**Background**

Distributors and small makers of connectors, clips and metal hardware receive parts loose in bags. Their customers' placement machines need them in pocketed carrier tape. Packing by hand is slow and lets empty or wrong pockets through. They need a flexible feeding tape and reel machine that one operator can run for many part types.

**Goals**

- Pack at least 1,500 parts an hour.
- Handle parts from 3 × 2 mm to 18 × 16 mm, 1 to 5 mm thick, up to 15 g.
- Change to another part or tape width within 15 minutes, without tooling made for that part or width.
- Seal both edges of the cover tape, with peel strength to IEC 60286-3.
- Stop by itself at an empty or wrong pocket, and when either tape runs out.
- Keep hands away from moving and hot parts while it runs.

**Constraints**

- Volume: 100 machines a year. Works cost: at most €30,000.
- Carrier tape: 8 to 32 mm wide, to IEC 60286-3, supplied on reels of up to 560 mm.
- Finished reels: 178 and 330 mm. All reels have a 13 mm bore.
- Cover tape: heat-activated at 120 to 200 °C, on 3 inch cores.
- Length along the tape: at most 1,900 mm over everything, including adjustable parts.
- It must roll through a 900 mm doorway with its doors shut.
- The tape must run 750 to 1,000 mm above the floor, for a standing operator.
- Mass: at most 170 kg without reels.
- Supply: one 230 V, 50 Hz socket, at most 1,000 W; compressed air at 5 to 7 bar.
- Duty: 16 hours a day in a clean indoor workshop.

The designer's answer:

**What 1,500 parts an hour leaves**

The rate allows 2.4 s a part. I plan the cycle as 0.35 s to a part, 0.2 s down, 0.2 s up, 0.4 s across, 0.2 s into the pocket, 0.2 s up and 0.35 s to advance the tape. That is 1.9 s, or about 1,890 parts an hour, with 0.5 s a part left for spreading parts and taking pictures.

**Loose parts without part tooling**

A vibratory bowl would meet the rate, but its track is cut for one part, so every new part means a new bowl. I spread the parts on a shaken, backlit tray instead, and let a camera find them.

A stainless chute feeds the tray from the hopper. Its gate sets from 1.5 to 8.5 mm. A 1 mm part passes at 1.5 mm in one layer, because two would need 2 mm.

Sixteen hours a day of shaking would wear sliding guides, so chute and tray ride on springs.

- **Chute:** twelve steel leaves, 40 × 0.8 mm and 72 mm between their clamps, give 12 × 12EI/L³ = 135 N/mm, for about 50 Hz. At ±0.5 mm they see 3Etδ/L² = 48 N/mm².
- **Tray:** four 0.5 mm strips, 34 mm free, see about 250 N/mm² at ±1 mm. They lie head to tail round the tray, so their shortening turns it slightly instead of stretching them.

Four voice coils at 5 N/A drive the tray with 20 N at 1 A. The tray is natural acetal, which spreads the light.

**Picking above an open tray**

A gantry could make these moves, but its greased guides would hang over loose parts. A delta robot keeps its three arm motors up under the head plate, and its ball joints run dry in acetal sockets.

A complete bought robot would probably take a third or more of the cost aim. I build this one from bought 50 W geared servos and milled arms. The upper arms are 100 mm long and the forearms 230 mm. The tray's far left corner needs an arm about 60° down, inside the 70° limit.

The silicone tip has a 2.6 mm mouth: 5.3 mm² × 0.08 N/mm² = 0.42 N. Lifting 15 g through 35 mm in 0.2 s needs 0.015 × (9.8 + 3.5) = 0.20 N, so the grip has a factor of two in a straight lift. The nozzle gives 3 mm on a spring, to spare the part.

That tip is 3.5 mm across and can't seal on a part 2 mm wide, so a second push-on tip, not in the model yet, comes in the box. It is 1.6 mm across with a 1 mm mouth, and as long as the first. It grips with 0.79 mm² × 0.08 N/mm² = 0.063 N. The heaviest part that needs it, 18 × 3.5 × 5 mm of solid brass, has 2.7 g and needs 0.0027 × 13.3 = 0.036 N.

**One track for five tape widths**

The sprocket holes run along a fixed rear rail. The front rail moves on two miniature guides by an M6 screw, 1 mm a turn, and two thumb screws lock it. A slotted fence sets the front ledge from 0.7 to 4.5 mm. The wide setting is for 32 mm tape, which has holes along both edges and needs its seam inside them.

Ledge and curved nose are milled in one set-up from aluminium plate and anodised against the sliding tape. The nose has a 30 mm radius, the least bend for tape up to 24 mm wide, and so has the roller in the deck's slot.

A wheel with 50 pins draws the tape. One hole is 7.2°, four full steps of an ordinary 1.8° stepper, so it needs no gearing.

The roller ahead of the finished reel has a 50 mm radius, the least bend for 32 mm tape. A 16 mm roller would take less room, but would bend every width round 8 mm. The axis lies 10 mm below the pin wheel's, so that the tape reaches the roller straight and isn't bent round the small pinch roller. The roller is acetal, hollowed to 0.33 kg so that the tape can start and stop it.

**Sealing at both edges**

A single iron with two lands fits one tape width, so five widths would need five irons. I put a separate sealing head on each rail, and the seam spacing follows the track.

Air is already there, so a 16 mm cylinder pulls each rocker down. A regulator holds 4 bar, below the lowest supply pressure. The pull is 151 mm² × 0.4 N/mm² = 60 N, and the 91:52 lever makes it 105 N at the blade. On a land of 40 × 0.4 mm that is 6.6 N/mm².

The 40 mm blade overlaps its last seam at the 24 mm step used for large parts. It closes in 13 mm ÷ 150 mm/s = 0.09 s and opens as fast. The tape stands still for 1.55 s of the planned cycle, which leaves about 1.4 s for the seam.

The blade is D2 tool steel on a brass block with an 80 W cartridge. PEEK insulates the block from the rocker. A trunnion lets the blade lie flat on the tape.

**Reels decide the cabinet**

A 560 mm reel sets the height. The frame has a 585 mm opening between 40 mm tubes, 95 mm above the floor, under a 10 mm deck. That puts the deck at 770 mm and the tape at 863 mm.

The finished reel's 340 mm disc reaches 108 mm below the deck, so it hangs beyond the cabinet on an arm. Lengthening the cabinet under it by 547 mm would add about 10 kg of deck, 8 kg of tube and 12 kg of sheet. The machine would come to 180 kg, over the limit.

The deck is aluminium, 15 kg. Steel of equal stiffness would be about 7 mm thick and 31 kg, and would use most of the mass margin.

A felt clutch drives the take-up. Its 29 N spring at 17 mm mean radius and a friction of 0.3 gives 0.15 N m. The cover and carrier reels have felt brakes. An O-ring grips the 3 inch core.

**Making a hundred a year**

At this volume I avoid casting dies and patterns.

- **Frame:** sawn 40 × 40 × 2 mm steel tube and folded 1.5 mm sheet, welded and powder coated as one.
- **Hood and doors:** laser cut and folded; the doors' corners are relieved for the folds.
- **Deck, brackets and arms:** milled aluminium; deep inside corners, as on the take-up arm, have a radius for the cutter.
- **Spindles, pivots and ball studs:** turned stainless.
- **Pinch roller's polyurethane tyre:** the only part made for this machine that is moulded.

Dowels place the two outer track bearers and the index plate on the deck, and the robot on its uprights, so they return to position after service.

Motors, drives, cameras, computer, controllers, pneumatics, bearings, guides, castors and screws are bought. Vacuum comes from an ejector on the same air supply.

**Building it from the floor up**

1. Weld and coat the frame; fit castors, feet and carrier spindle.
2. Fit the air units; lower in the electrical plate, wired on the bench; fit computer and deck.
3. Fit the robot stand, track with sealing heads, index drive and pocket camera.
4. Add take-up arm, cover tape holder, monitor, feeder, chute and hopper.
5. Lower the finished robot on to its uprights; fit hood and console.
6. Close the deck grommets round their cables, hang the doors and connect the mains feed.

**Checked against the brief**

- **Rate:** to be tested; 1,890 an hour planned, before time for shaking and pictures.
- **Part size:** to be tested at the small end. The small tip grips with 0.063 N against 0.036 N, and leaves 0.2 mm at each side of a part 2 mm wide for the robot's error. Large parts fit the gate, 5 mm under 8.5 mm, and the 24 mm track, 16 mm across in a pocket channel of 20.1 mm.
- **15 g:** to be tested; 0.42 N against 0.20 N in a straight lift, but the fast move sideways also loads the tip.
- **Changeover:** no tooling made for the part or width; parts under 3.5 mm wide take the small tip. The 15 minutes are to be tested.
- **Seal and peel strength:** to be tested, with shims to set each seam. Whether the blades' edges hold 120 to 200 °C at full rate is to be measured.
- **Automatic stop:** partly missed. The camera checks pockets and a sensor watches the sprocket holes, but nothing senses the end of the cover roll. A sensor on the cover tape must be added. The motion controller has inputs free, but both rails of field terminals are full, so the sensor's place, its cable's way and room for three more terminals are to be worked out.
- **Hands kept away:** missed. Robot and sealing heads stand open, which makes threading easy. Two emergency stops and the rear door switches don't replace a guard. An interlocked guard must be added before use, and the two emergency stops wired in series on one input of the safety relay, which frees another for the guard. Its panels round console, hopper, reels and monitor arm, and its door for threading, are to be worked out.
- **Tape and reels:** met for the reels; 12.7 mm spindles, and 4.5 mm over a 560 mm reel at the tightest place. Met for the cover tape's cores, whose 76.2 mm bore goes over a 76 mm hub. Met for tape up to 24 mm wide, which no roller or guide bends round less than 30 mm. Missed for 32 mm tape, whose least bend is 50 mm: nose, deck roller and pin wheel must grow to that radius too, and the track's height be worked out anew. With 80 pins that wheel takes five half steps a hole, still without gearing.
- **Length:** met; about 1,710 mm of 1,900 mm, with the monitor at its widest swing.
- **Doorway:** met; about 790 mm of 900 mm, with the castors turned outward.
- **Tape height:** met, 863 mm, between 750 and 1,000 mm.
- **Mass:** 150 kg estimated without the guard, which leaves 20 kg for it; to be weighed with it.
- **Power:** to be measured; 3.5 A × 230 V = 805 W is planned. If all peak together, the 24 V supply gives its full 240 W and the 48 V supply 8.6 A, or 413 W. At 90% efficiency they draw 725 W; heaters and their controllers add 184 W and the monitor 20 W, which makes 929 W.
- **Air:** met for sealing, which needs 4 bar; the ejector's vacuum at 5 bar is to be tested.
- **Duty:** spring stresses are calculated; life is to be tested.
- **Cost:** not costed; parts and labour must be priced against the €30,000 before release.

Two smaller trade-offs remain. The clutch nut must be backed off by hand for thin tape on a small hub. The forearms may also hide part of the tray from the camera, which is to be tested.

**An open robot and an unwatched roll**

The model that follows still lacks the guard and its wiring, the cover tape sensor, the small suction tip, and the 50 mm bends at nose, deck roller and pin wheel. Those bends hold up release only for 32 mm tape; the rest hold up every machine.

design.py (build123d, millimetres) builds the pieces and their assembly, and ends with product, the parts list, where each made piece names the folder of its shop programs. Part 1 of 8:

FILE: design.py
"""Flexible-feed tape and reel machine.

x runs along the tape track from the cabinet's middle, y from the cabinet's front to its back, z up from the floor.
In turn: sizes, modelling helpers, the pieces, their layout in the order of assembly, the assembly, the product.
"""
import math
from collections import defaultdict, namedtuple
from contextlib import contextmanager

from build123d import *


UP, DOWN, FRONT, BACK, LEFT, RIGHT = (0, 0, 1), (0, 0, -1), (0, -1, 0), (0, 1, 0), (-1, 0, 0), (1, 0, 0)
BOTH = (-1, 1)
CUT = Mode.SUBTRACT

# Materials and finishes
ALU, STEEL, SHEET_STEEL, STAINLESS = "aluminium 6061-T6", "mild steel S235", "steel DC01", "stainless steel 304"
TURNED_STAINLESS, BRASS, ACETAL = "stainless steel 303", "brass C360", "acetal (POM)"
WHITE, BLACK, SILVER, GREY = "#e6e6e6 paint", "#1c1c1e paint", "aluminium", "#969696 paint"
BLACK_ANODISED, GREY_ANODISED = "#1c1c1e anodised aluminium", "#969696 anodised aluminium"

# Metric screws by diameter: pitch, clearance hole, cap head, its key, counterbore, hexagon across flats, nut's height
Metric = namedtuple("Metric", "pitch clear head key counterbore flats nut")
METRIC = {2.5: Metric(0.45, 2.9, 4.5, 2, 5, 5, 2), 3: Metric(0.5, 3.4, 5.5, 2.5, 6.5, 5.5, 2.4), 4: Metric(0.7, 4.5, 7, 3, 8, 7, 3.2),
          5: Metric(0.8, 5.5, 8.5, 4, 10, 8, 4.7), 6: Metric(1, 6.6, 10, 5, 11, 10, 5.2), 8: Metric(1.25, 9, 13, 6, 15, 13, 6.8),
          16: Metric(2, 17.5, 24, 14, 26, 24, 14.8)}
CAP, BUTTON, FLAT, HEX, GRUB = "ISO4762", "ISO7380", "ISO10642", "ISO4017", "ISO4026"
SCREW_NAMES = {CAP: "Cap screw", BUTTON: "Button screw", FLAT: "Countersunk screw", HEX: "Hex bolt", GRUB: "Set screw"}
CLINCH_NUTS, CLINCH_SHANK_L = {3: (4.2, 6.3, 1.5), 4: (5.4, 7.9, 2)}, 0.9  # by thread: shank, body and its height
LOCK_NUT_H = {4: 5, 5: 6.2, 8: 8}  # over the nylon insert, by thread
PANEL_HOLES = {19: 19.2, 22: 22.5}  # for buttons and latches, by their barrel; 22 to IEC 60947-5-1
DOWEL_D, DOWEL_L, DOWEL_ROOM = 4, 20, 2  # the pins that locate track, index drive, reel spindles and robot

# Cabinet
WIDTH, DEPTH, FRAME_Z, FRAME_H, DECK_T = 800, 700, 95, 665, 10
TUBE, TUBE_WALL, TUBE_R, PLUG_T = 40, 2, 3, 12
FRAME_TOP = FRAME_Z + FRAME_H
DECK = FRAME_TOP + DECK_T
BAY_W, BAY_D, BAY_H = WIDTH - 2 * TUBE, DEPTH - 2 * TUBE, FRAME_H - 2 * TUBE
SILL, BAY_Z, POST_X = FRAME_Z + TUBE, FRAME_Z + FRAME_H / 2, (WIDTH - TUBE) / 2
RECESS = 250  # the open front bay takes a carrier reel of 560
SKIN, FLANGE = 1.5, 20
BAY_FLOOR_D = DEPTH - RECESS - 2 * TUBE
SERVICE_W, DOOR_GAP, DOOR_SWING = 120, 3, 120  # rear doors and service panel
DOOR_W, DOOR_H = (BAY_W - SERVICE_W) / 2 - 2 * DOOR_GAP, BAY_H - 2 * DOOR_GAP
DOOR_SEAL_W, DOOR_SEAL_T = 10, 4
HINGE_PITCH, HINGE_LEAF, HINGE_L, KNUCKLE_L, HINGE_T, HINGE_HOLES, LATCH_INSET = 400, 24, 80, 40, 4, (30, 56), 26
CAM_REACH, CAM_W, CAM_T, CAM_RAMP = 40, 18, 3, (7, 1.8)
DOOR_STOP_X, DOOR_STOP_D, DOOR_STOP_H = 90, 16, 10
ISOLATOR, ISOLATOR_Z, INLET_Z, SERVICE_EARTH_Z, AIR_Z = 42, 200, -140, -190, -240  # from the middle of the service panel
ISOLATOR_HOLES, ISOLATOR_T, INLET_HOLES, INLET_T, INLET_D = 56, 4, 40, 3, 42
VENT_Y, VENT_Z = 190, 170  # from the middle of a side panel
CASTOR_X, CASTOR_PAD, CASTOR_HOLES, CASTOR_PLATE_T = 234, (100, 70, 8), (76, 46), 3
CASTOR_H, WHEEL_D, WHEEL_W, CASTOR_TRAIL = FRAME_Z - CASTOR_PAD[2], 66, 32, 26
CASTOR_TURNS = (-34, 0, -6, 0)
FOOT_D, FOOT_PAD_T, FOOT_THREAD, FOOT_H = 80, 9, 16, 135
FAN, FAN_T, FAN_HOLES = 92, 25, 82.5
# Sealed ways through the deck: where each grommet lies, and the diameter of each line in it and its place from the middle
GROMMET_HOLE, MEMBRANE_T = 28, 2
GROMMETS = {"Monitor grommet": ((322, 545), {"monitor signal": (4, 0, 0)}),
            "Head grommet": ((268, 480), {"head loom": (12.4, -4, 0), "monitor supply": (6.5, 6.5, -3.5), "locating camera": (5, 6, 5)}),
            "Feeder grommet": ((-30, 420), {"ejector air": (6, -7, 0), "tray coils": (5.4, -3.5, -6), "backlight": (3, 3.5, -6), "ejector": (4.6, 7, 0),
                                            "tool": (3.6, 3.5, 6), "pocket camera": (5, -3.5, 6)}),
            "Track grommet": ((-70, 320), {"seal air": (10.2, 0, 5), "heaters": (6.8, -5, -5), "track sensors": (7.4, 4.5, -5)}),
            "Index grommet": ((-280, 320), {"index motor": (6.5, -4, -4), "seal sensors": (6.2, 5, -2), "winder": (3.5, -2, 6)}),
            "Chute grommet": ((186, 565), {"chute magnet": (3.5, 0, 0)})}
STOP_AT = (225, FRAME_TOP - 85)  # y and z of the second emergency stop, on the right side panel and clear of all that moves
VIA_RECESS, VIA_DOORS = [(0, 0, -60), (0, -RECESS, 0)], [(0, 0, -40), (0, DEPTH - RECESS, 0)]  # ways out from under the deck
BRACKET_T = 12  # the flat bars that carry the three reel spindles

# Tape track, set for 24 carrier tape to IEC 60286-3; the sprocket holes run along the fixed rear rail.
# The fence sets the front ledge as wide as the pockets allow. At its least, the ledges leave pocket channels of 4.1, 8.1, 12.1 and 20.1
# for tapes of 8, 12, 16 and 24, on the standard's centre lines.
TAPE_W, TAPE_RANGE, TAPE_EDGE, TAPE_PLAY, HOLE_PITCH, HOLE_INSET, HOLE_TO_POCKET = 24, (8, 32), 152, 0.2, 4, 1.75, 11.5
RAIL_END, RAIL_Z, RAIL_W, RAIL_H, BED_STEP, REAR_LEDGE, FRONT_LEDGE, LEAST_LEDGE = -296, DECK + 64, 16, 30, 1, 3.2, 1.2, 0.7
RAIL_TOP = RAIL_Z + RAIL_H
BED_Z = RAIL_TOP - BED_STEP
REAR_IN, FRONT_IN = TAPE_EDGE - REAR_LEDGE, TAPE_EDGE - TAPE_W + FRONT_LEDGE
REAR_OUT, FRONT_OUT, TRACK_Y = REAR_IN + RAIL_W, FRONT_IN - RAIL_W, TAPE_EDGE - HOLE_INSET - HOLE_TO_POCKET
WIDTH_TRAVEL = tuple(width - TAPE_W for width in TAPE_RANGE)
BEARER_X, BEARER_T, BEARER_FRONT, MID_BEARER_X, MID_BEARER_FRONT, MID_BEARER_H = (-250, 257.5), 14, 72, -11, 94, 43
RAIL_SHOULDER, BEARER_Y, BEARER_SCREWS, BEARER_DOWELS = 4, 135, 50, 80
BRACKET_Y = 184  # rear end of the bearers and of the index plate, front face of the reel brackets
GUIDE_W, GUIDE_H, GUIDE_L, GUIDE_BLOCK, GUIDE_HOLES = 9, 6.5, 70, (20, 29, 10), (15, 10)  # size 9 miniature guide
GUIDE_Z, GUIDE_BLOCK_Y = RAIL_Z - GUIDE_BLOCK[2], FRONT_OUT + 2
GUIDE_Y = GUIDE_BLOCK_Y - 5
GUIDE_CLEAT, CLEAT_SCREWS = (22, 7, 22), 11
WIDTH_SCREW_Z, WIDTH_SCREW_L, WIDTH_PILOT = RAIL_Z + 14, 54, 4
LOCK_X, STRAP_W, STRAP_T, STRAP_SCREWS, LOCK_SCREW_L = (-215, 175), 24, 2, 12, 12  # the front rail's locks, under the blades and the loading end
ENTRY_X, ENTRY_Z, ENTRY_D, ENTRY_COLLAR = 293, RAIL_Z + 6, 8, (26, 8)
BEND_R, NOSE_X = 30, 281  # the tape's least bend radius, round the ledges' noses behind the entry collar; pockets 12 deep pass the shaft
ROLLER_Z, ROLLER_W, ROLLER_BORE, ROLLER_Y, ROLLER_HANGER = DECK + 8 - BEND_R, 40, 6.2, TAPE_EDGE + 3, (40, 18, 22)  # under the deck
TAPE_SLOT_X, TAPE_SLOT_Y = (ENTRY_X - 29, ENTRY_X + 52), (111, 159)
KEEPER_X, KEEPER_W, KEEPER_T, KEEPER_PITCH = (-50, 270), 13, 1, 86
KEEPER_SCREWS = [sum(KEEPER_X) / 2 + (k - 1.5) * KEEPER_PITCH for k in range(4)]
# Tape of 32 has holes along both edges: for it the front fence and keeper are drawn back in their slots, so that the seam lies inside the holes.
FENCE_X, FENCE_SHIFT, FENCE_END_SCREW = (-240, 272), 3.8, -174
FENCE_W, FENCE_SCREW_Y = KEEPER_W - 2 * (LEAST_LEDGE + TAPE_PLAY), FRONT_IN - (KEEPER_W + FENCE_SHIFT) / 2
SENSOR_X, SENSOR_L, SENSOR_EYE, POCKET_COVER_SCREWS = -78, 47, 19, 34
CUP_HOLDER_X, CUP_HOLDER, CUP_PEG_Y, CUP_PEGS = 213, (20, 34, 16), 176, 10
CUP_X, CUP_Y, CUP_H, CUP_WALL, CUP_EAR = (219, 259), (187, 287), 44, 2, (20, 7)  # beside the feeder, behind the rails
INSPECT_X, INSPECT_BOX, INSPECT_Z, INSPECT_LENS_X, INSPECT_POST = -26.5, (45, 44, 86), DECK + 160, -38, 20
SLIDE_Z, SLIDE_T, SLIDE_SCREWS, SLIDE_WASHER_T, SLIDE_TRAVEL = INSPECT_Z + 70, 10, 10, 0.8, (-3, 8)  # the camera follows the pockets' centre line

# Index drive: 50 pins on a stepper's shaft, 7.2 degrees for each hole
INDEX_X, PINS, PIN_D, PIN_L, PIN_PROUD, PIN_KNURL_D, PIN_KNURL_L = -315, 50, 1.4, 5, 1.3, 1.46, 3
INDEX_D = round(PINS * HOLE_PITCH / math.pi - 0.3, 1)  # the pitch line lies in the middle of the tape
INDEX_Z = BED_Z - INDEX_D / 2
INDEX_PLATE_X, INDEX_PLATE_T, INDEX_PLATE_TOP, INDEX_SCREWS, INDEX_DOWELS = (-65, 42), 10, 56, 44, 70
INDEX_MOTOR, INDEX_MOTOR_L, INDEX_HOLES, INDEX_PILOT, INDEX_SHAFT, INDEX_FLANGE_T = 86, 80, 69.6, 73, (14, 32), 12  # NEMA 34
ARBOR_D, ARBOR_HUB, ARBOR_FRONT, KNOB_D, KNOB_L = 12, 30, 82, 32, 18
PINCH_D, PINCH_W, PINCH_ANGLE, PINCH_PIVOT, PINCH_LEVER_Y, PINCH_LIFT = 25, 34, 135, 45, (155, 163), 12
PINCH_AT = tuple((INDEX_D + PINCH_D - 0.2) / 2 * f(math.radians(PINCH_ANGLE)) for f in (math.cos, math.sin))
PINCH_HOOKS, PINCH_SPRING_Y = ((-41, 20), (-9, -55)), 168

# Seal heads: a rocker on each rail, drawn down on the tape
SEAL_PIVOT_X, SEAL_Z, SEAL_ARM, SEAL_STROKE, BLADE_AT, BLADE_L, BLADE_T = -267, RAIL_TOP + 15, 91, 15, 52, 40, 2
TAPE_T, STROKE_SPARE = 0.3, 2  # carrier and cover as drawn, and the stroke that the cylinder has left when the blade lies on them
SEAL_TRAVEL = (-round(TAPE_T * SEAL_ARM / BLADE_AT, 1), SEAL_STROKE - STROKE_SPARE)  # from the bare ledge to the cylinder's upper end
BLADE_TIP, BLADE_LAND, BLADE_BEVEL, LAND_INSET = BED_Z + TAPE_T - SEAL_Z, 0.4, 2, 0.2  # the land lies so far in from the ledge's edge
HEATER_T, HEATER_H, HEATER_D, HEATER_Z, HEATER_END, INSULATOR_T, INSULATOR_H, ROCKER_T, ROCKER_TOP = 11, 24, 6, -6, 24, 4, 20, 8, 14
FUSE_D, FUSE_Z, FUSE_SEAT, THERMOCOUPLE_X = 5, 6.5, 16, -8
PIVOT_D, PIVOT_FIT, PIVOT_SPIGOT, BUSH_D, BUSH_L, BUSH_FLANGE_D, BUSH_FLANGE_T = 12, 11.98, 8, 14, 8, 20, 1
THRUST_D, SHIM_T, WAVE_H, ROCKER_BOSS_D, ROCKER_BOSS_L = 18, 0.3, 0.7, 21, 24
PIVOT_BLOCK_X, PIVOT_BLOCK_SCREWS, HEAD_DOWELS, HEAD_DOWEL_D, HEAD_DOWEL_L = (-27.5, 10), (-19.25, -11.75), (-24, 3.5), 3, 8  # from the pivot
TRUNNION_T, TRUNNION_SCREWS, TRUNNION_HEAD_HOLE, PIVOT_WASHER_T = 3, 30, 6.6, 2
PIVOT_L, TRUNNION_L = 2 * (BUSH_L + BUSH_FLANGE_T) + SHIM_T + WAVE_H, ROCKER_BOSS_L + 2 * (BUSH_FLANGE_T + SHIM_T) + WAVE_H
BLADE_SWING = round(math.degrees((TRUNNION_HEAD_HOLE - METRIC[3].head) / TRUNNION_SCREWS), 1)
BLADE_OUT = LAND_INSET + BLADE_LAND / 2  # this and the next are measured from the rail's inner face
HEATER_OUT = BLADE_OUT + (BLADE_T + HEATER_T) / 2
TRUNNION_OUT = HEATER_OUT + HEATER_T / 2 + INSULATOR_T + TRUNNION_T
ROCKER_OUT = TRUNNION_OUT + SHIM_T + BUSH_FLANGE_T
LEAD_CLIP_X, LEAD_CLIP_D, LEAD_CLIP_W, LEAD_CLIP_REACH, LEAD_CLIP_WALL, LEAD_CLIP_T = 66, 5, 8, 9, 1, 0.8
CYLINDER, CYLINDER_L, CYLINDER_HOLES, CYLINDER_OUT, SHELF_T = 29, 45.5, 20, 33.5, 6  # compact cylinder, bore 16
CYLINDER_PORTS, ROD_EYE_L, SHELF_BACK = (-37, -9), 32, 3
# The cover tape runs between the shoe's lip, which goes with the front rail, and a cheek on the rear rail, clear of the sprocket holes.
COVER_GUIDE_X, GUIDE_MOUNT_T, SHOE_X, SHOE_W, SHOE_LIP, SHOE_H = -133, 10, (-119, -105), 31, (3, 1.5), 31
COVER_EDGES = (TAPE_EDGE - TAPE_W, TAPE_EDGE - 2.5)
CHEEK_X, CHEEK_T, CHEEK_SCREWS = SHOE_X[1] - SHOE_LIP[1] + 0.2, 4, 12

# Reel spindles: z runs rearward from the rear face of the bar that carries the bearing housing
REEL_ARBOR, JOURNAL, SPINDLE_PASS, TAIL, TAIL_FLAT, TAIL_END = 12.7, 10, 19, 8, 3, 87  # for reel bores of 13
ARBOR_FIT, SLEEVE_D, SLEEVE_L = 12.8, 13, 14
HOUSING_D, HOUSING_L, HOUSING_HOLES, BEARING_D, BEARING_W, BEARING_SPLIT = 44, 30, 25, 22, 6, 13.8  # bearings 6900
BEARING_SPAN = 2 * BEARING_W + SLEEVE_L
DRAG_D, FELT_BORE, FELT_T, DRAG_T, DRAG_SPRING_L, KNURLED_H, TAIL_NUT_H, TAIL_WASHER_T = 42, 26, 8, 3, 16, 18.4, 4, 1.6
SPINDLE_Y, REEL_Y, DISC_T = BRACKET_Y + BRACKET_T, TAPE_EDGE + 3, 3  # a reel's rear flange lies on REEL_Y
COLLAR_D, COLLAR_L, HUB_HOLES, HUB_FLANGE_D, HUB_L = 28, 16, 26, 68, 24
REEL_PIN_R, REEL_PIN_D, REEL_PIN_L, REEL_PIN_PROUD, REEL_PIN_PASS = 9, 1.5, 12, 4, 1.8  # for a reel's key slots to IEC 60286-3
SHORT_TAIL_END, BRAKE_DISC_T, BRAKE_PIN_R, BRAKE_PIN_L, BRAKE_PIN_PASS = 38.5, 6, 10.5, 30, 4.3  # the carrier reel's brake is set from the front

# Take-up
TAKE_UP_X, TAKE_UP_Z, TAKE_UP_ARM_H, TAKE_UP_ROOT, TAKE_UP_FRONT = -777, DECK + 62, 50, -360, 70
TAKE_UP_D, TAKE_UP_HUB_R, WINDOW_R, SPOKE_W, CHORD_AT, REEL_CLAMP_D = 340, 50, 142, 11, 112, 72
BALANCE_D, BALANCE_HOLES = 16, {144: (4, 12, 20), 121: (8, 20), 98: (8, 20), 75: (0, 20)}  # radius: degrees each side of the sector's middle
ROOT_W, ROOT_Z, ROOT_PITCH = 20, DECK + 43, 32  # the arm's root reaches down behind the index plate
EXIT_ROLLER, ARM_CLIPS = (-441, DECK + 51), (-567, -403)  # so low that the tape comes straight from the pinch roller
EXIT_L, EXIT_AXLE_L, EXIT_BORE, EXIT_HEAD_BORE = 76, 70, 8.2, 14
EXIT_R, EXIT_FLANGE, EXIT_RIM, EXIT_WEB, EXIT_HUB = 50, 3, 6, 6, 24  # the least bend radius for tape of 32
CLUTCH_EASE = 6  # room to back off the clutch's nut, for thin tape on a small hub
CLUTCH_Z = HOUSING_L + FELT_T + CLUTCH_EASE + KNURLED_H + DRAG_SPRING_L + DRAG_T
WINDER_Z, WINDER_PLATE_T, WINDER_PILLAR_X = 108, 5, 32

# Cover tape and carrier supply
COVER_X, COVER_Z, COVER_POST_W, COVER_DISC_D, COVER_CORE_D, COVER_FRONT = -247, DECK + 328, 46, 206, 76, 62  # for a core of 3 inches
COVER_CORE_L, CORE_RING, CORE_GROOVE = 26, (72, 2.4), (1.8, 4.8)  # an O-ring grips the roll's bore of 76.2
COVER_ARM_Z, COVER_ARM_H, COVER_ARM_T, COVER_PIN_X, COVER_PIN_D, COVER_PIN_FRONT = DECK + 186, 26, 8, -88, 8, 84
SUPPLY_RISE, SUPPLY_D, SUPPLY_HOLES, SUPPLY_HOLE_D, SUPPLY_FRONT, SUPPLY_FLANGE_T = 8, 122, 68, 20, 10, 5

# Robot stand and head
STAND_X, STAND_W, STAND_BACK = 125, 250, 460
STAND_BASE_D, STAND_BASE_T, STAND_FOOT_D, STAND_FOOT_H, STAND_FOOT_X = 380, 20, 28, 12, 94
STAND_TOP = DECK + STAND_FOOT_H + STAND_BASE_T
LEG_W, LEG_D, LEG_SCREWS = 20, 80, 52
LEG_X, LEG_Y = (STAND_W - LEG_W) / 2, STAND_BACK - LEG_D / 2
HEAD_Z, HEAD_T, HEAD_D, HOOD_H, HOOD_SIDE_T, HOOD_LIP = DECK + 445, 16, 360, 138, 2, 16
HEAD_Y, HEAD_TOP = STAND_BACK - HEAD_D / 2, HEAD_Z + HEAD_T
HEAD_FAN_X, HEAD_BUTTON_X, HEAD_BUTTON_Z, PORT_Z = 58, 26, 113, 62
HEAD_CABLE_HOLES = [(75, -12), (-60, -39), (51, -95), (76, 150)]

# Delta robot: three arms 120 degrees apart, level as drawn
ROBOT_X, ROBOT_Y, SHOULDER_Z, ARM_TURNS = 138, 225, DECK + 366, (0, 120, 240)
SHOULDER_R, UPPER_ARM, FOREARM, ROD_PITCH, PLATFORM_R = 66, 100, 230, 56, 32
ARM_RANGE = (-35, 70)  # positive is down
ELBOW_R = SHOULDER_R + UPPER_ARM
FOREARM_LEAN = math.degrees(math.asin((ELBOW_R - PLATFORM_R) / FOREARM))
PLATFORM_DROP = FOREARM * math.cos(math.radians(FOREARM_LEAN))
HANGER_W, HANGER_Y, HANGER_BELOW, HANGER_SCREWS, HANGER_DOWELS = 56, (7, 17), 33, 38, 18
GEAR_SQUARE, GEAR_PILOT, GEAR_HOLES, GEAR_SHAFT, SERVO_L = 42, 26, 24, 10, 94
ARM_W, ARM_H, ARM_HUB, ELBOW_D = 12, 19, 28, 10
ARM_TAIL, ARM_CLAMP_X, ARM_SLIT = 22, -16.5, 1.5  # the hub's clamp
ZERO_PIN_D, ZERO_PIN_R = 4, 23  # a gauge pin through arm and hanger holds the arm level while its encoder is zeroed
SHAFT_KEY, SHAFT_KEY_L, KEY_SEAT, KEYWAY = 3, 10, 1.8, 1.4  # DIN 6885 for a shaft of 10
BALL_D, STUD_REACH, ROD_D, ROD_END_D, ROD_END_SHANK, ROD_START, ROD_END_L = 8, 10, 6, 14, 9, 13, 30
SOCKET_D, SOCKET_Y = 11, (-1, 4.5)
BAR_L = ROD_PITCH - 2 * STUD_REACH
ROD_SPRING_AT, SPRING_LUG, SPRING_LUG_W, SPRING_EYE, SPRING_EYE_AT = 27, 9, 3.6, 1.5, 7
PLATFORM_T, TURN_MOTOR, TURN_MOTOR_L, TURN_HOLES, TURN_SHAFT = 10, 28, 32, 23, 5
HOSE_ELBOW_L, HOSE_ELBOW_Z = 16, 13
HOLDER_TOP, HOLDER_L, HOLDER_D, HOLDER_SOCKET = -9, 30, 12, 8  # from the platform's middle plane
NOZZLE_TOP, NOZZLE_L, NOZZLE_D, NOZZLE_GIVE, NOZZLE_BORES, TIP_L = -27, 21, 4, 3, (1.2, 1.6), 5
NOZZLE_PIN_X, NOZZLE_PIN_Z, NOZZLE_PIN_D = -2.4, -31, 2
TIP_Z = SHOULDER_Z - PLATFORM_DROP + NOZZLE_TOP - NOZZLE_L - 2
CAMERA, CAMERA_L, CAMERA_Z = 29, 42, SHOULDER_Z + 4  # locating camera between the arms

# Flexible feeder, measured from the middle of its underside
FEEDER_X, FEEDER_Y = 120, 262
TRAY_W, TRAY_D, TRAY_H, TRAY_BEVEL, TRAY_FLOOR, TRAY_Z = 186, 150, 26, 8, 4, 61
FEEDER_BASE, SKIRT_H, SHAKER_T = (190, 148, 12), 49, 10
PICK_AREA, PICK_CORNER, PICK_R = (160, 120), 30, 10  # the tray's floor, and the window that lights all of it
SHAKER_Z, TRAY_STROKE = TRAY_Z - SHAKER_T, 1
COIL_X, COIL_Y, POT_D, POT_BORE, POT_H, POT_FLOOR = 76, 55, 36, 28, 26, 8
MAGNET_D, MAGNET_H, POLE_D, POLE_H = 20, 10, 21, 8
FORMER_BORE, FORMER_D, FORMER_H, WINDING_D, WINDING_H = 22, 23.6, 26, 27, 16
FLEXURE_SPAN, FLEXURE_W, FLEXURE_T, FLEXURE_GAP = 44, 10, 0.5, 4
FLEXURE_Z = SHAKER_Z - FLEXURE_GAP - FLEXURE_T
FLEXURES = [(0, -67, 0), (87, 0, 90), (0, 67, 180), (-87, 0, 270)]
TRAY_STOPS, STOP_LEDGE = [(42, -67), (-42, 67)], 4
SPIGOT_BORE, SPIGOT_L = 8, 10
SPIGOT_D = SPIGOT_BORE + 0.025  # s6 in H7
LIGHT_BOARD, LIGHT_CORNER, LIGHT_HOLES, SPACER_H, BOARD_T, BOARD_R = (150, 100), 24, (86, 40), 15, 1.6, 2
PICK_Z = STAND_TOP + TRAY_Z + TRAY_FLOOR

# Hopper and vibrating chute, measured from the deck under the hopper's middle
HOPPER_Y, HOPPER_W, HOPPER_D, HOPPER_TOP, HOPPER_KNEE, HOPPER_MOUTH, HOPPER_TAPER = 565, 230, 190, 274, 236, 175, 63
SPOUT_H = 24
CHUTE_W, CHUTE_H, CHUTE_T, CHUTE_Y, CHUTE_Z = 116, 49, 2, (-240, 70), 122
LIP_H, LIP_L, LIP_RAMP = 12, 80, 30  # the walls are low where the robot passes over them
GATE_Y, GATE_H, GATE_EAR, GATE_OPENING, GATE_RANGE = -48, 42, 22, 7, (1.5, 8.5)  # it opens less than the low walls are high
GATE_SCREW_Y, GATE_SCREW_Z = GATE_Y - 14, (17, 30)  # above the gate's lower edge
HOPPER_STAND_W, HOPPER_STAND_T, HOPPER_STAND_Y, GUSSET_Z, GUSSET_TIP = 96, 3, (76, 115), 178, 4
HOPPER_FOOT, HOPPER_FOOT_SCREWS = (140, 60, 4), (118, 40)
MOUNT_H, VIBRATOR_W, VIBRATOR_H, CARRIER_W, CARRIER_H = 15, 90, 30, 50, 20
LEAF_LEAN, LEAF_W, LEAF_T, LEAF_L, LEAF_Y, LEAF_CLAMP = 15, 40, 0.8, 104, (-85, 40), (16, 4)
LEAVES = 6  # in each of two packs: 135 N/mm tune the chute to about 50 Hz
LEAF_SLOPE, CHUTE_STROKE = math.tan(math.radians(LEAF_LEAN)), 0.5

# Operator console on its post
CONSOLE_X, CONSOLE_Y, CONSOLE_Z, CONSOLE_W, CONSOLE_H, CONSOLE_D, CONSOLE_R, CONSOLE_PLATE_T = -178, 320, DECK + 588, 316, 220, 104, 13.5, 3
POST_D, POST_WALL, POST_BORE, POST_FLANGE_D, POST_FLANGE_T, POST_HOLES, PILLAR_D, PILLAR_L = 48, 3, 36, 78, 8, 46, 12, 20
CONSOLE_FOOT = CONSOLE_Z - CONSOLE_H / 2
POST_L = CONSOLE_FOOT - DECK - 2 * POST_FLANGE_T
SCREEN_AT, SCREEN, SCREEN_CUTOUT = (-34, 10), (200, 146), (192, 138)  # 7 inch panel
INSTRUMENT_X, INSTRUMENT_Z, INSTRUMENT, INSTRUMENT_CUTOUT, START_Z = 109, (54, -8), 48, 45, -59  # 1/16 DIN
BOND_X, BOND_Y, BOND_Z = -60, 14, -82  # earth studs for the console's two plates
SCREEN_PADS = {"lamp": -45, "screen": -18, "console signals": 12, "console sensors": 40}  # cable ties behind the touch panel
LAMP_Z, LAMP_OUT, LAMP_D, LAMP_TOP, DATA_SOCKET_AT = 2, 52, 46, 163, (10, -59)

# Vision monitor, 19 inch, on a swivel arm
MONITOR_X, MONITOR_Y, MONITOR_Z, MONITOR_W, MONITOR_H, MONITOR_T, BEZEL, VESA = 523, 300, DECK + 397, 448, 294, 46, 15, 100
SWIVEL_X, SWIVEL_Y, SWIVEL_D, SWIVEL_RANGE = 344, 405, 16, (-20, 35)
LINK_Z, LINK_W, LINK_H, VESA_T = (DECK + 293, DECK + 382), 30, 22, 8
SWIVEL_STOP_R, SWIVEL_CLAMP_X = 22, 18
SWIVEL_H = LINK_Z[1] - LINK_Z[0] - LINK_H

# Electrical plate, measured from the middle of its face, and the rest of the bay
INNER_POST_X, PLATE, PLATE_Y = 330, (700, 576, 2), RECESS + TUBE
DIN_W, DIN_H, DIN_L, FIELD_RAIL_L, CLAMP_W = 35, 7.5, 550, 260, 8  # top-hat rail to IEC 60715
FIELD_RAIL_X, FIELD_Z, CONTROL_Z, POWER_Z, SPINDLE_GAP = 195, 218, 50, -160, 70
DUCT_Z, RISER_X, DUCT_W, DUCT_H, DUCT_WALL, SLOT_W, SLOT_PITCH = (150, -56, -262), 300, 40, 60, 1.5, 10, 20
DUCT_L, RISER_L = 2 * RISER_X - DUCT_W, DUCT_Z[0] - DUCT_Z[-1] + DUCT_W
DRIVER_BOARD, DRIVER_HOLES, DRIVER_Z, DRIVER_PLUGS = (120, 80), (110, 70), 240, {"feeder supply": ("J1", 44), "feeder bus": ("J2", -42)}
COMPUTER_AT, MANIFOLD_AT, SEAL_REGULATOR_AT, VALVES_AT = (455, 385), (530, 450), (400, 450), (470, 620)  # y and z on the side panels
COMPUTER, COMPUTER_HOLES, COMPUTER_PORT_Z = (220, 170, 75), (180, 120), 45
COMPUTER_PORTS = {"supply": ("pluggable 5.08 2", -72), "controller": ("RJ45", -52), "pocket camera": ("RJ45", -32), "locating camera": ("RJ45", -12),
                  "socket": ("USB-A", 10), "monitor": ("HDMI", 35)}
REGULATOR_W, REGULATOR_HOLES, REGULATOR_Y, BRANCH_Y = 68, 52, 26, 39  # over the fittings; the air's axis and the ejector's branch off the wall
REGULATOR_KNOB, GAUGE_D, GAUGE_Z, AIR_OUTLET_L = 28, 38, 48, 24
VALVE_PITCH, VALVE_PORT_PITCH, VALVE_PORT_Y, VALVE_INLET, VALVE_HOLES = 19, 16, 56, (47, 10, -16), 54
DOOR_SWITCH, DOOR_SWITCH_X, DOOR_SWITCH_GAP, DOOR_SWITCH_HOLES = (36, 12, 26), 130, 4, 22
MAGNET_SEAT, MAGNET_STUD_L = 5, 12
FLOOR_STUDS = {"frame": (75, 600, BACK), "floor to panel": (110, 600, BACK), "floor to plate": (75, 480, FRONT)}
EARTH_STUD_L, TOOTHED_NUT_H, SERRATED_T, LUG_T, STUD_FLANGE_T = 15, 4.6, 0.6, 0.8, 0.8

# Circuits by their nets, wire in mm2 and amperes. Power lies low in the ducts and signals lie above it.
POWER_Y, SIGNAL_Y, LANE_PITCH, CORNER_CUT, BUNDLE_WIRES, FERRULE_L = 18, 42, 6, 24, 10, 5
POWER = {
    "feed": ("L0 N0", 1.5, 3.5), "protected": ("L1 N1", 1.5, 3.5), "filtered": ("L N PE", 1.5, 3.5),
    "to contactor": ("L N", 1.5, 3), "from contactor": ("LK NK", 1.5, 3),
    "control mains": ("L N PE", 1.5, 1.2), "drive mains": ("LK NK PE", 1.5, 2.3), "monitor": ("L N PE", 0.75, 0.2),
    "heat mains": ("LH NK PE", 0.75, 0.8), "alarm 1": ("LA1", 0.75, 0.35), "alarm 2": ("LA2", 0.75, 0.35), "heaters": ("LH1 LH2", 0.75, 0.35),
    "index supply": ("+48V GND48", 1.5, 3), "robot supply": ("+48V GND48 PE", 1.5, 4.5), "return earth": ("PE", 1.5, 0),
    "index motor": ("IA1 IA2 IB1 IB2", 0.75, 4.2), "turn motor": ("RA1 RA2 RB1 RB2", 0.5, 0.7),
    "24 V": ("+24V GND", 1.5, 8), "to third pole": ("+24V", 1.5, 3.5), "from third pole": ("+24VK", 1.5, 3.5)}
SIGNALS = {
    "computer": ("+24V GND", 0.75, 2.5), "feeder supply": ("+24VK GND", 0.75, 2.5), "turn supply": ("+24VK GND", 0.5, 0.7), "valve supply": ("+24VK GND", 0.5, 0.1),
    **{f"{unit} supply": ("+24V GND", 0.5, 0.5) for unit in ("motion", "safety", "panel")},
    "cabinet fan": ("+24V GND", 0.25, 0.13), "left fan": ("+24V GND", 0.25, 0.13),
    "stop": ("S11 S12 S13 S14", 0.25, 0.01), "robot stop": ("S21 S22 S23 S24", 0.25, 0.01),
    "right door": ("S31 S32 S33 S34", 0.25, 0.01), "left door": ("S41 S42 S43 S44", 0.25, 0.01), "reset": ("S51 S52", 0.25, 0.01),
    "coil": ("A1 A2", 0.5, 0.2), "feedback": ("K21 K22", 0.25, 0.01), "ready": ("+24V X0", 0.25, 0.01),
    "index torque off": ("STO3 STO4 GND", 0.25, 0.02),
    "start": ("+24V X1", 0.25, 0.01), "front reed": ("+24V X2", 0.25, 0.01), "rear reed": ("+24V X3", 0.25, 0.01), "hole sensor": ("+24V GND X4", 0.25, 0.03),
    "ejector": ("+24V GND X5 Y0 Y1", 0.25, 0.1), "valves": ("Y2 Y3", 0.5, 0.05), "lamp": ("+24V Y4 Y5 Y6 Y7", 0.25, 0.13),
    "relay 1": ("R1P R1M", 0.25, 0.02), "relay 2": ("R2P R2M", 0.25, 0.02),
    "index steps": ("+5V STEP1 DIR1 ENABLE1", 0.25, 0.02), "turn steps": ("+5V STEP2 DIR2 ENABLE2", 0.25, 0.02),
    "panel bus": ("DA DB GND", 0.25, 0.02), "feeder bus": ("FA FB GND", 0.25, 0.02), "robot bus": ("CANH CANL GND", 0.25, 0.02)}
# These have no wires on the plate: plug-in bridges feed them within their strip, whose earth terminals also grip the rail.
BRIDGED = {"controller 1": ("LH NK LH", 0.75, 0.4), "controller 2": ("LH NK LH", 0.75, 0.4), "heater return": ("NK NK PE", 0.75, 0.35),
           "console earth": ("PE", 0.75, 0), "deck earth": ("PE", 2.5, 0), "tool earth": ("PE", 0.25, 0), "right fan": ("+24V GND", 0.25, 0.13)}
CIRCUITS = {"inlet": ("LIN NIN", 1.5, 3.5), "main earth": ("PE", 2.5, 0), "robot torque off": ("STO1 STO2 +24V GND", 0.25, 0.3)} | POWER | SIGNALS | BRIDGED
CORE_D = {0.25: 1.3, 0.5: 1.7, 0.75: 1.9, 1.5: 2.5}  # over the insulation, by mm2
WIRE_COLOURS = {"PE": "green-yellow", "L": "brown", "N": "blue", "+": "red", "GND": "black", "S": "yellow", "": "white"}  # by the net's first letters

# Units on the rails: width, height, depth, pitch of the terminals, and the circuits that end above and below, from left to right
RailUnit = namedtuple("RailUnit", "width height depth pitch above below")
RAIL_UNITS = {
    "Breaker": RailUnit(36, 85, 68, 18, "feed", "protected"),
    "Mains filter": RailUnit(45, 90, 60, 9, "filtered", "protected"),
    "Contactor": RailUnit(45, 78, 86, 6, "to contactor, to third pole, coil, feedback", "from contactor, from third pole"),
    "Mains distributor": RailUnit(110, 80, 60, 6.2, "filtered, to contactor, heat mains, monitor, return earth", "from contactor, drive mains, control mains, main earth"),
    "Drive supply": RailUnit(86, 125, 129, 8, "index supply, robot supply", "drive mains"),
    "Control supply": RailUnit(63, 125, 114, 8, "24 V", "control mains"),
    "Heater relay": RailUnit(45, 90, 98, 5.2, "relay 1, relay 2, alarm 1, alarm 2, heaters", ""),
    "Index drive": RailUnit(34, 118, 76, 3.8, "index motor", "index supply, index steps, index torque off"),
    "Turn drive": RailUnit(24, 86, 60, 3.8, "turn motor", "turn supply, turn steps"),
    "Motion controller": RailUnit(128, 100, 78, 3.8, "valves, panel bus, lamp, start, feeder bus, front reed, rear reed, hole sensor, ejector, robot bus, motion supply",
                                  "index steps, turn steps, ready"),
    "Fuse block": RailUnit(90, 80, 60, 5.2, "motion supply, valve supply, panel supply, feeder supply, left fan, cabinet fan, computer",
                           "turn supply, 24 V, to third pole, from third pole, return earth, safety supply"),
    "Safety relay": RailUnit(67.5, 99, 112, 4.5, "stop, reset, robot stop, right door", "index torque off, ready, coil, feedback, left door, safety supply")}
STRIP_PITCH, STRIP_H, STRIP_D = 5.2, 50, 58
STRIPS = {
    "Terminal strip": "valve supply, valves, stop, index motor, relay 1, relay 2, panel supply, panel bus, lamp, start",
    "Heater terminals": "heat mains, alarm 1, alarm 2, console earth, controller 1, controller 2, heater return, heaters",
    "Robot terminals": "turn motor, tool earth, front reed, rear reed, hole sensor, ejector, robot bus, left fan, right fan, reset, robot stop, right door, cabinet fan",
    "Power terminals": "computer, deck earth, monitor, robot supply",
    "Floor terminals": "left door, feed"}
RAIL_UNITS |= {piece: RailUnit(STRIP_PITCH * sum(len(CIRCUITS[name][0].split()) for name in row.split(", ")), STRIP_H, STRIP_D, STRIP_PITCH, row, row)
               for piece, row in STRIPS.items()}

# Cable and hose ways
FILTER_AT, FILTER_L = (-8, STAND_BACK - LEG_D - 24, DECK + 88), 46
HEATER_PLUG_AT, HEATER_PLUG_TURN, HEATER_PLUG_D, HEATER_PLUG_L, HEATER_PLUG_Z = (-212, 86, DECK), -62, 14, 50, 20
PAD_H, TIE_MOUNT_H, TIE_STUD_L = 4.5, 5, 5  # cable tie mounts
JACKET_END, COIL_TIES, HOSE_BORES = 13, (-60, 5), {4: 2.5, 6: 4, 8: 5}
LEFT_TIES, RIGHT_TIES = {"foot": 200, "middle": 300, "top": 400}, {"foot": 100, "middle": 210, "top": 320}  # on the uprights, above the deck
SKIRT_HOLE, SKIRT_HOLE_Z = 16, 24
TRACK_PADS = {"heater cable": (-104, 215, (1, 4, 0)), "sensors above": (-126, 268, (1, 1, 0)), "hoses above": (-66, 240, BACK),
              "backlight": (-22, 335, BACK)}  # on the deck behind the rails
DECK_EARTH = (300, 400)
STOP_PADS = {f"stop {k + 1}": 280 - 130 * k for k in range(5)}  # x, behind the upper middle tube
DECK_PADS = {"head loom": (235, 405, BACK), "door rear": (150, 600, BACK), "door front": (150, 455, BACK), "chute": (90, 490, (1, 1, 0)),
             "winder left": (-200, 480, RIGHT), "winder right": (-60, 480, RIGHT), "sensors below": (20, 334, RIGHT),
             "data left": (-55, 385, RIGHT), "data middle": (85, 425, RIGHT), "data right": (195, 435, RIGHT),
             "hoses below": (-165, 400, (-2, 1, 0)), "ejector air": (-190, 445, LEFT)}  # under the deck
FLOOR_PADS = {"feed rear": (38, 590, BACK), "feed front": (38, 470, BACK), "sill rear": (12, 580, BACK), "sill front": (12, 470, BACK),
              "air right": (-130, 590, LEFT), "air left": (-270, 590, LEFT)}


# ---------------------------------------------------------------- Modelling helpers, used inside BuildPart

PIECES = {}


def piece_name(make):
    return make.__name__[5:].replace("_", " ").capitalize()


def made(material, finish, **more):
    """Lists make_<piece> as a piece that the shop makes."""
    def listed(make):
        PIECES[piece_name(make)] = {"folder": make.__name__[5:], "material": material, "finish": finish, **more}
        return make
    return listed


def bought(name, finish=None, grams=None, **more):
    """Lists make_<piece> as a standard part, or as a unit with its look and mass."""
    def listed(make):
        PIECES[piece_name(make)] = {"bought": name, **({"finish": finish, "grams": grams} if finish else {}), **more}
        return make
    return listed


def thread(d, z0, z1, male=True, pitch=None):
    return {"male": male, "d": d, "pitch": pitch or METRIC[d].pitch, "from": [0, 0, z0], "to": [0, 0, z1]}


def span(size):
    """A size is (from, to), or a length about the origin."""
    return tuple(sorted(size)) if isinstance(size, tuple) else (-size / 2, size / 2)


def facing(at, way):
    """The place at a point whose z axis points that way."""
    across = Vector(BACK if abs(Vector(way).normalized().X) > 0.01 and abs(Vector(way).Y) < 0.01 else RIGHT)
    way = Vector(way).normalized()
    return Location(Plane(at, across - way * across.dot(way), way))


def about(centre, *steps):
    """The points that lie each step to both sides of a centre."""
    points = [Vector(centre)]
    for step in steps:
        points = [point + Vector(step) * side for point in points for side in BOTH]
    return points


def square(centre, pitch, axis="Z"):
    """Four points on a square across an axis."""
    return about(centre, *[Vector(way) * (pitch / 2) for name, way in zip("XYZ", (RIGHT, BACK, UP)) if name != axis])


def section_plane(axis, at):
    """Sections across X are drawn in (y, z), across Y in (x, z), across Z in (x, y)."""
    return {"X": Plane.YZ.offset(at), "Y": Plane.XZ.offset(-at), "Z": Plane.XY.offset(at)}[axis]


def prism(sketch, length, axis="Z", mode=Mode.ADD):
    """Extrudes a sketch along an axis."""
    start, end = span(length)
    extrude(section_plane(axis, start) * sketch, end - start, dir={"X": RIGHT, "Y": BACK, "Z": UP}[axis], mode=mode)


def outline(*corners):
    """A sketch through corners (u, v), or (u, v, radius) where they are rounded."""
    with BuildSketch(mode=Mode.PRIVATE) as s:
        with BuildLine():
            Polyline([corner[:2] for corner in corners], close=True)
        make_face()
        for u, v, radius in (corner for corner in corners if len(corner) == 3):
            fillet(s.vertices().sort_by_distance((u, v, 0))[0], radius)
    return s.sketch


def panel(u, v, radius):
    """A sketch of a rectangle with round corners."""
    (u0, u1), (v0, v1) = span(u), span(v)
    with BuildSketch(mode=Mode.PRIVATE) as s:
        with Locations(((u0 + u1) / 2, (v0 + v1) / 2)):
            RectangleRounded(u1 - u0, v1 - v0, radius)
    return s.sketch


def octagon(length, width, corner, radius=None):
    """A sketch of a rectangle whose corners are cut at 45 degrees."""
    with BuildSketch(mode=Mode.PRIVATE) as s:
        Rectangle(length, width)
        chamfer(s.vertices(), corner)
        if radius:
            fillet(s.vertices(), radius)
    return s.sketch


def slots(length, width, at=(0, 0), pitch=(1, 1), count=(1, 1), angle=0):
    """A sketch of one round-ended slot, or of a field of them."""
    with BuildSketch(mode=Mode.PRIVATE) as s:
        with Locations(at), GridLocations(*pitch, *count):
            SlotOverall(length, width, rotation=angle)
    return s.sketch


def hexagon(flats):
    with BuildSketch(mode=Mode.PRIVATE) as s:
        RegularPolygon(flats / 2, 6, major_radius=False)
    return s.sketch


def folded(line, thick, radius=None):
    """The section of a sheet that is folded along a middle line, with that inside radius."""
    radius, points = radius or thick, [Vector(point) for point in line]
    ways = [(b - a).normalized() for a, b in zip(points, points[1:])]
    faces = {side: [] for side in BOTH}
    for point, before, after in zip(points, ways[:1] + ways, ways + ways[-1:]):
        out, turn = Vector(UP).cross(before + after) * (thick / 2 / (1 + before.dot(after))), before.cross(after).Z
        for side in BOTH:
            corner = point + out * side
            faces[side].append((corner.X, corner.Y, radius + thick * (turn * side < 0))[:3 if abs(turn) > 1e-6 else 2])
    return outline(*faces[-1], *faces[1][::-1])


def block(x, y, z, mode=Mode.ADD):
    sizes = span(x), span(y), span(z)
    with Locations(tuple(low for low, _ in sizes)):
        Box(*(high - low for low, high in sizes), align=Align.MIN, mode=mode)


def boss(d, length, axis="Z", at=((0, 0),), mode=Mode.ADD):
    """Cylinders along an axis, at places in its section plane."""
    start, end = span(length)
    with Locations(section_plane(axis, (start + end) / 2)), Locations(*at):
        Cylinder(d / 2, end - start, mode=mode)


def bore(d, length, axis="Z", at=((0, 0),)):
    boss(d, length, axis, at, CUT)


def turned(start, *steps, hole=0, lead=0.4):
    """Revolves steps (diameter, z at which it ends) about z, with a lead-in at both ends."""
    line, z = [], start
    for d, end in steps:
        line, z = line + [(d / 2, z), (d / 2, end)], end
    if lead:
        first, last = line[0][0], line[-1][0]
        line = [(first - lead, start), (first, start + lead), *line[1:-1], (last, z - lead), (last - lead, z)]
    spun((hole / 2, start), *line, (hole / 2, z))


def spun(*corners, mode=Mode.ADD):
    """Revolves an outline of (radius, z) about z."""
    revolve(Plane.XZ * outline(*corners), Axis.Z, mode=mode)


def key_socket(flats, mouth, depth):
    """A broached hexagon from z = mouth, with the point of its pilot drill."""
    floor = mouth + depth
    prism(hexagon(flats), (mouth, floor), mode=CUT)
    spun((0, floor), (flats / 2, floor), (0, floor + math.copysign(0.18 * flats, depth)), mode=CUT)


def pan(length, width, depth, thick):
    """A sheet with its face on z = 0 and four flanges folded up, relieved at the corners."""
    for axis, across, along in (("Y", length, width), ("X", width, length)):
        edge = (across - thick) / 2
        prism(folded([(-edge, depth), (-edge, thick / 2), (edge, thick / 2), (edge, depth)], thick), along - 5 * thick, axis)


ScrewHole = namedtuple("ScrewHole", "at role standard d length sunk grip")
HOLES = defaultdict(dict)  # by piece, in its own frame: at is under the screw's head, z outward; role is head, clear, tap, press, clinch or dowel


def tapped_depths(part, hole):
    """Depths of thread and tap drill from the screw's head; a hole that would leave a thin floor is tapped through."""
    pitch = METRIC[hole.d].pitch
    tap, drill = hole.length + 2 * pitch, hole.length + 4 * pitch
    floor = drill + 0.3 * hole.d + 1
    if hole.standard == GRUB:
        return (hole.length + hole.d / 2,) * 2
    return (tap, drill) if part.is_inside((hole.at * Pos(0, 0, -floor)).position) else (floor, floor)


def screw_holes(builder, piece):
    """The clearance holes, counterbores, countersinks, tapped and reamed holes of all screws and dowels that the layout sets in a piece."""
    blank, drills = builder.part, []
    for hole in HOLES[piece].values():
        size = METRIC[hole.d]
        down = Plane(hole.at * Rot(180, 0, 0))
        if hole.role == "tap":
            tap, drill = tapped_depths(blank, hole)
            drills.append(Solid.make_cylinder(hole.d / 2, tap + hole.sunk, down.offset(-hole.sunk)))
            if drill > tap:
                drills.append(Solid.make_cylinder((hole.d - size.pitch) / 2, drill - tap, down.offset(tap)))
            continue
        cone = (2.24 * hole.d - size.clear) / 2 if hole.role == "head" and hole.standard == FLAT else 0
        d = CLINCH_NUTS[hole.d][0] if hole.role == "clinch" else hole.d if hole.role in ("press", "dowel") else size.clear
        drills.append(Solid.make_cylinder(d / 2, hole.length - cone, down.offset(cone)))
        if cone:
            drills.append(Solid.make_cone(1.12 * hole.d, size.clear / 2, cone, down))
        if hole.role == "head" and hole.sunk:
            drills.append(Solid.make_cylinder(size.counterbore / 2, hole.sunk, Plane(hole.at)))
    add(drills, mode=CUT)


# ---------------------------------------------------------------- Standard parts

def screw(standard, d, length):
    size, tip = METRIC[d], min(0.12 * d, 0.6)
    shank = [(0, -length), (d / 2 - tip, -length), (d / 2, tip - length)]
    with BuildPart() as p:
        if standard == CAP:
            spun(*shank, (d / 2, 0), (size.head / 2, 0), (size.head / 2, 0.9 * d), (0.45 * size.head, d), (0, d))
            prism(hexagon(size.key), (0.45 * d, d), mode=CUT)
        elif standard == BUTTON:
            spun(*shank, (d / 2, 0), (0.95 * d, 0), (0.95 * d, 0.55 * d, 0.48 * d), (0, 0.55 * d))
            prism(hexagon(0.62 * d), (0.2 * d, d), mode=CUT)
        elif standard == FLAT:
            spun(*shank, (d / 2, -0.62 * d), (1.12 * d, 0), (0, 0))
            prism(hexagon(0.62 * d), (-0.44 * d, 0), mode=CUT)
        else:
            spun(*shank, (d / 2, 0), (0, 0))
            if standard == HEX:
                prism(hexagon(size.flats), (0, 0.66 * d))
            else:
                prism(hexagon(d / 2), (-0.45 * d, 0), mode=CUT)
    return p.part


def nut(d, height=None):
    with BuildPart() as p:
        prism(hexagon(METRIC[d].flats), (0, height or METRIC[d].nut))
        Hole(d / 2)
    return p.part

def lock_nut(d):
    with BuildPart() as p:
        prism(hexagon(METRIC[d].flats), (0, 0.7 * LOCK_NUT_H[d]))
        boss(METRIC[d].flats - 0.5, (0, LOCK_NUT_H[d]))
        Hole(d / 2)
    return p.part


def clinch_nut(d):
    shank, body, height = CLINCH_NUTS[d]
    with BuildPart() as p:
        turned(-CLINCH_SHANK_L, (shank, 0), (body, height), hole=d, lead=0)
    return p.part


def clinch_stud(d, length):
    with BuildPart() as p:
        spun((0, 0), (d / 2, 0), (d / 2, length - 0.12 * d), (0.38 * d, length), (0, length))
    return p.part


def ring(outside, inside, height):
    """Washers, sleeves, bearing rings, and coil springs at their fitted length."""
    with BuildPart() as p:
        with BuildSketch():
            Circle(outside / 2)
            Circle(inside / 2, mode=CUT)
        extrude(amount=height)
    return p.part


@bought(f"ISO2338 {DOWEL_D}x{DOWEL_L}")
def make_dowel_pin():
    with BuildPart() as p:
        turned(0, (DOWEL_D, DOWEL_L))
    return p.part


# ---------------------------------------------------------------- Cabinet

def frame_tube(length, piece=None):
    with BuildPart() as p:
        with BuildSketch():
            RectangleRounded(TUBE, TUBE, TUBE_R)
            RectangleRounded(TUBE - 2 * TUBE_WALL, TUBE - 2 * TUBE_WALL, TUBE_R - TUBE_WALL, mode=CUT)
        extrude(amount=length / 2, both=True)
        if piece:
            screw_holes(p, piece)
    return p.part


@made(STEEL, WHITE)
def make_front_post():
    return frame_tube(FRAME_H)


@made(STEEL, WHITE)
def make_rear_post():
    return frame_tube(FRAME_H, "Rear post")


@made(STEEL, WHITE)
def make_cross_tube():
    return frame_tube(BAY_W)


@made(STEEL, WHITE)
def make_rear_tube():
    return frame_tube(BAY_W, "Rear tube")


@made(STEEL, WHITE)
def make_side_tube():
    return frame_tube(BAY_D)


@made(STEEL, WHITE)
def make_deck_tube():
    return frame_tube(BAY_D, "Deck tube")


@made(STEEL, WHITE)
def make_inner_post():
    return frame_tube(BAY_H, "Inner post")


def plug_blank():
    with BuildPart() as p:
        side = TUBE - 2 * TUBE_WALL - 0.1
        prism(panel(side, side, 2), (0, PLUG_T))
    return p.part


def post_plug(d):
    blank = plug_blank()
    with BuildPart() as p:
        add(blank)
        Hole(d / 2)
    return p.part


@made(STEEL, WHITE)
def make_top_plug():
    return post_plug(8)


@made(STEEL, WHITE, threads=[thread(FOOT_THREAD, 0, PLUG_T, False)])
def make_foot_plug():
    return post_plug(FOOT_THREAD)


@made(STEEL, WHITE)
def make_castor_pad():
    with BuildPart() as p:
        prism(panel(*CASTOR_PAD[:2], 4), (0, CASTOR_PAD[2]))
        screw_holes(p, "Castor pad")
    return p.part


@made(STEEL, WHITE)
def make_spindle_bar():
    with BuildPart() as p:
        block(60, (-BRACKET_T, 0), BAY_H)
        bore(SPINDLE_PASS, (-BRACKET_T, 0), "Y", [(0, SUPPLY_RISE)])
        screw_holes(p, "Spindle bar")
    return p.part


@made(SHEET_STEEL, WHITE)
def make_recess_liner():
    with BuildPart() as p:
        side, front = (BAY_W - SKIN) / 2, TUBE / 2 - RECESS
        prism(folded([(-side, front), (-side, -SKIN / 2), (side, -SKIN / 2), (side, front)], SKIN), BAY_H)
        bore(HOUSING_D + 6, (-SKIN, 0), "Y", [(0, SUPPLY_RISE)])
    return p.part


@made(SHEET_STEEL, WHITE)
def make_recess_floor():
    with BuildPart() as p:
        pan(BAY_W, RECESS - TUBE, FLANGE, SKIN)
    return p.part


@made(SHEET_STEEL, WHITE)
def make_bay_floor():
    with BuildPart() as p:
        pan(BAY_W, BAY_FLOOR_D, FLANGE, SKIN)
        screw_holes(p, "Bay floor")
    return p.part


def side_panel(piece, side, *openings):
    """An opening has its diameter, and its y and z in the cabinet."""
    with BuildPart() as p:
        pan(BAY_D, BAY_H, FLANGE, SKIN)
        for d, y, z in openings:
            bore(d, (0, SKIN), at=[(y - DEPTH / 2, side * (BAY_Z - z))])
        prism(slots(32, 5, (VENT_Y, -VENT_Z), (37, 9), (2, 8)), (0, SKIN), mode=CUT)
        screw_holes(p, piece)
    return p.part


@made(SHEET_STEEL, WHITE)
def make_left_panel():
    y, z = SEAL_REGULATOR_AT
    return side_panel("Left panel", -1, (REGULATOR_KNOB + 2, y, z), (GAUGE_D + 1, y, z + GAUGE_Z))


@made(SHEET_STEEL, WHITE)
def make_right_panel():
    return side_panel("Right panel", 1, (PANEL_HOLES[22], *STOP_AT))


@made(SHEET_STEEL, WHITE)
def make_service_panel():
    with BuildPart() as p:
        edge = (SERVICE_W - SKIN) / 2
        prism(folded([(-edge, FLANGE + SKIN), (-edge, SKIN / 2), (edge, SKIN / 2), (edge, FLANGE + SKIN)], SKIN), DOOR_H, "Y")
        prism(panel(SERVICE_W - 6 * SKIN, FRAME_H - 20, 4), (0, SKIN))
        bore(14.5, (0, SKIN), at=[(0, AIR_Z)])
        prism(Pos(0, ISOLATOR_Z) * panel(ISOLATOR, ISOLATOR, 2), (0, SKIN), mode=CUT)
        prism(panel(28, (INLET_Z - 16, INLET_Z + 16), 1), (0, SKIN), mode=CUT)  # IEC 60320 C14 with fuse
        screw_holes(p, "Service panel")
    return p.part


@made(SHEET_STEEL, WHITE)
def make_door():
    with BuildPart() as p:
        pan(DOOR_W, DOOR_H, FLANGE, SKIN)
        bore(PANEL_HOLES[19], (0, SKIN), at=[(LATCH_INSET - DOOR_W / 2, 0)])
        prism(slots(50, 5, (0, -DOOR_H / 3), (58, 11), (3, 7)), (0, SKIN), mode=CUT)
        screw_holes(p, "Door")
    return p.part
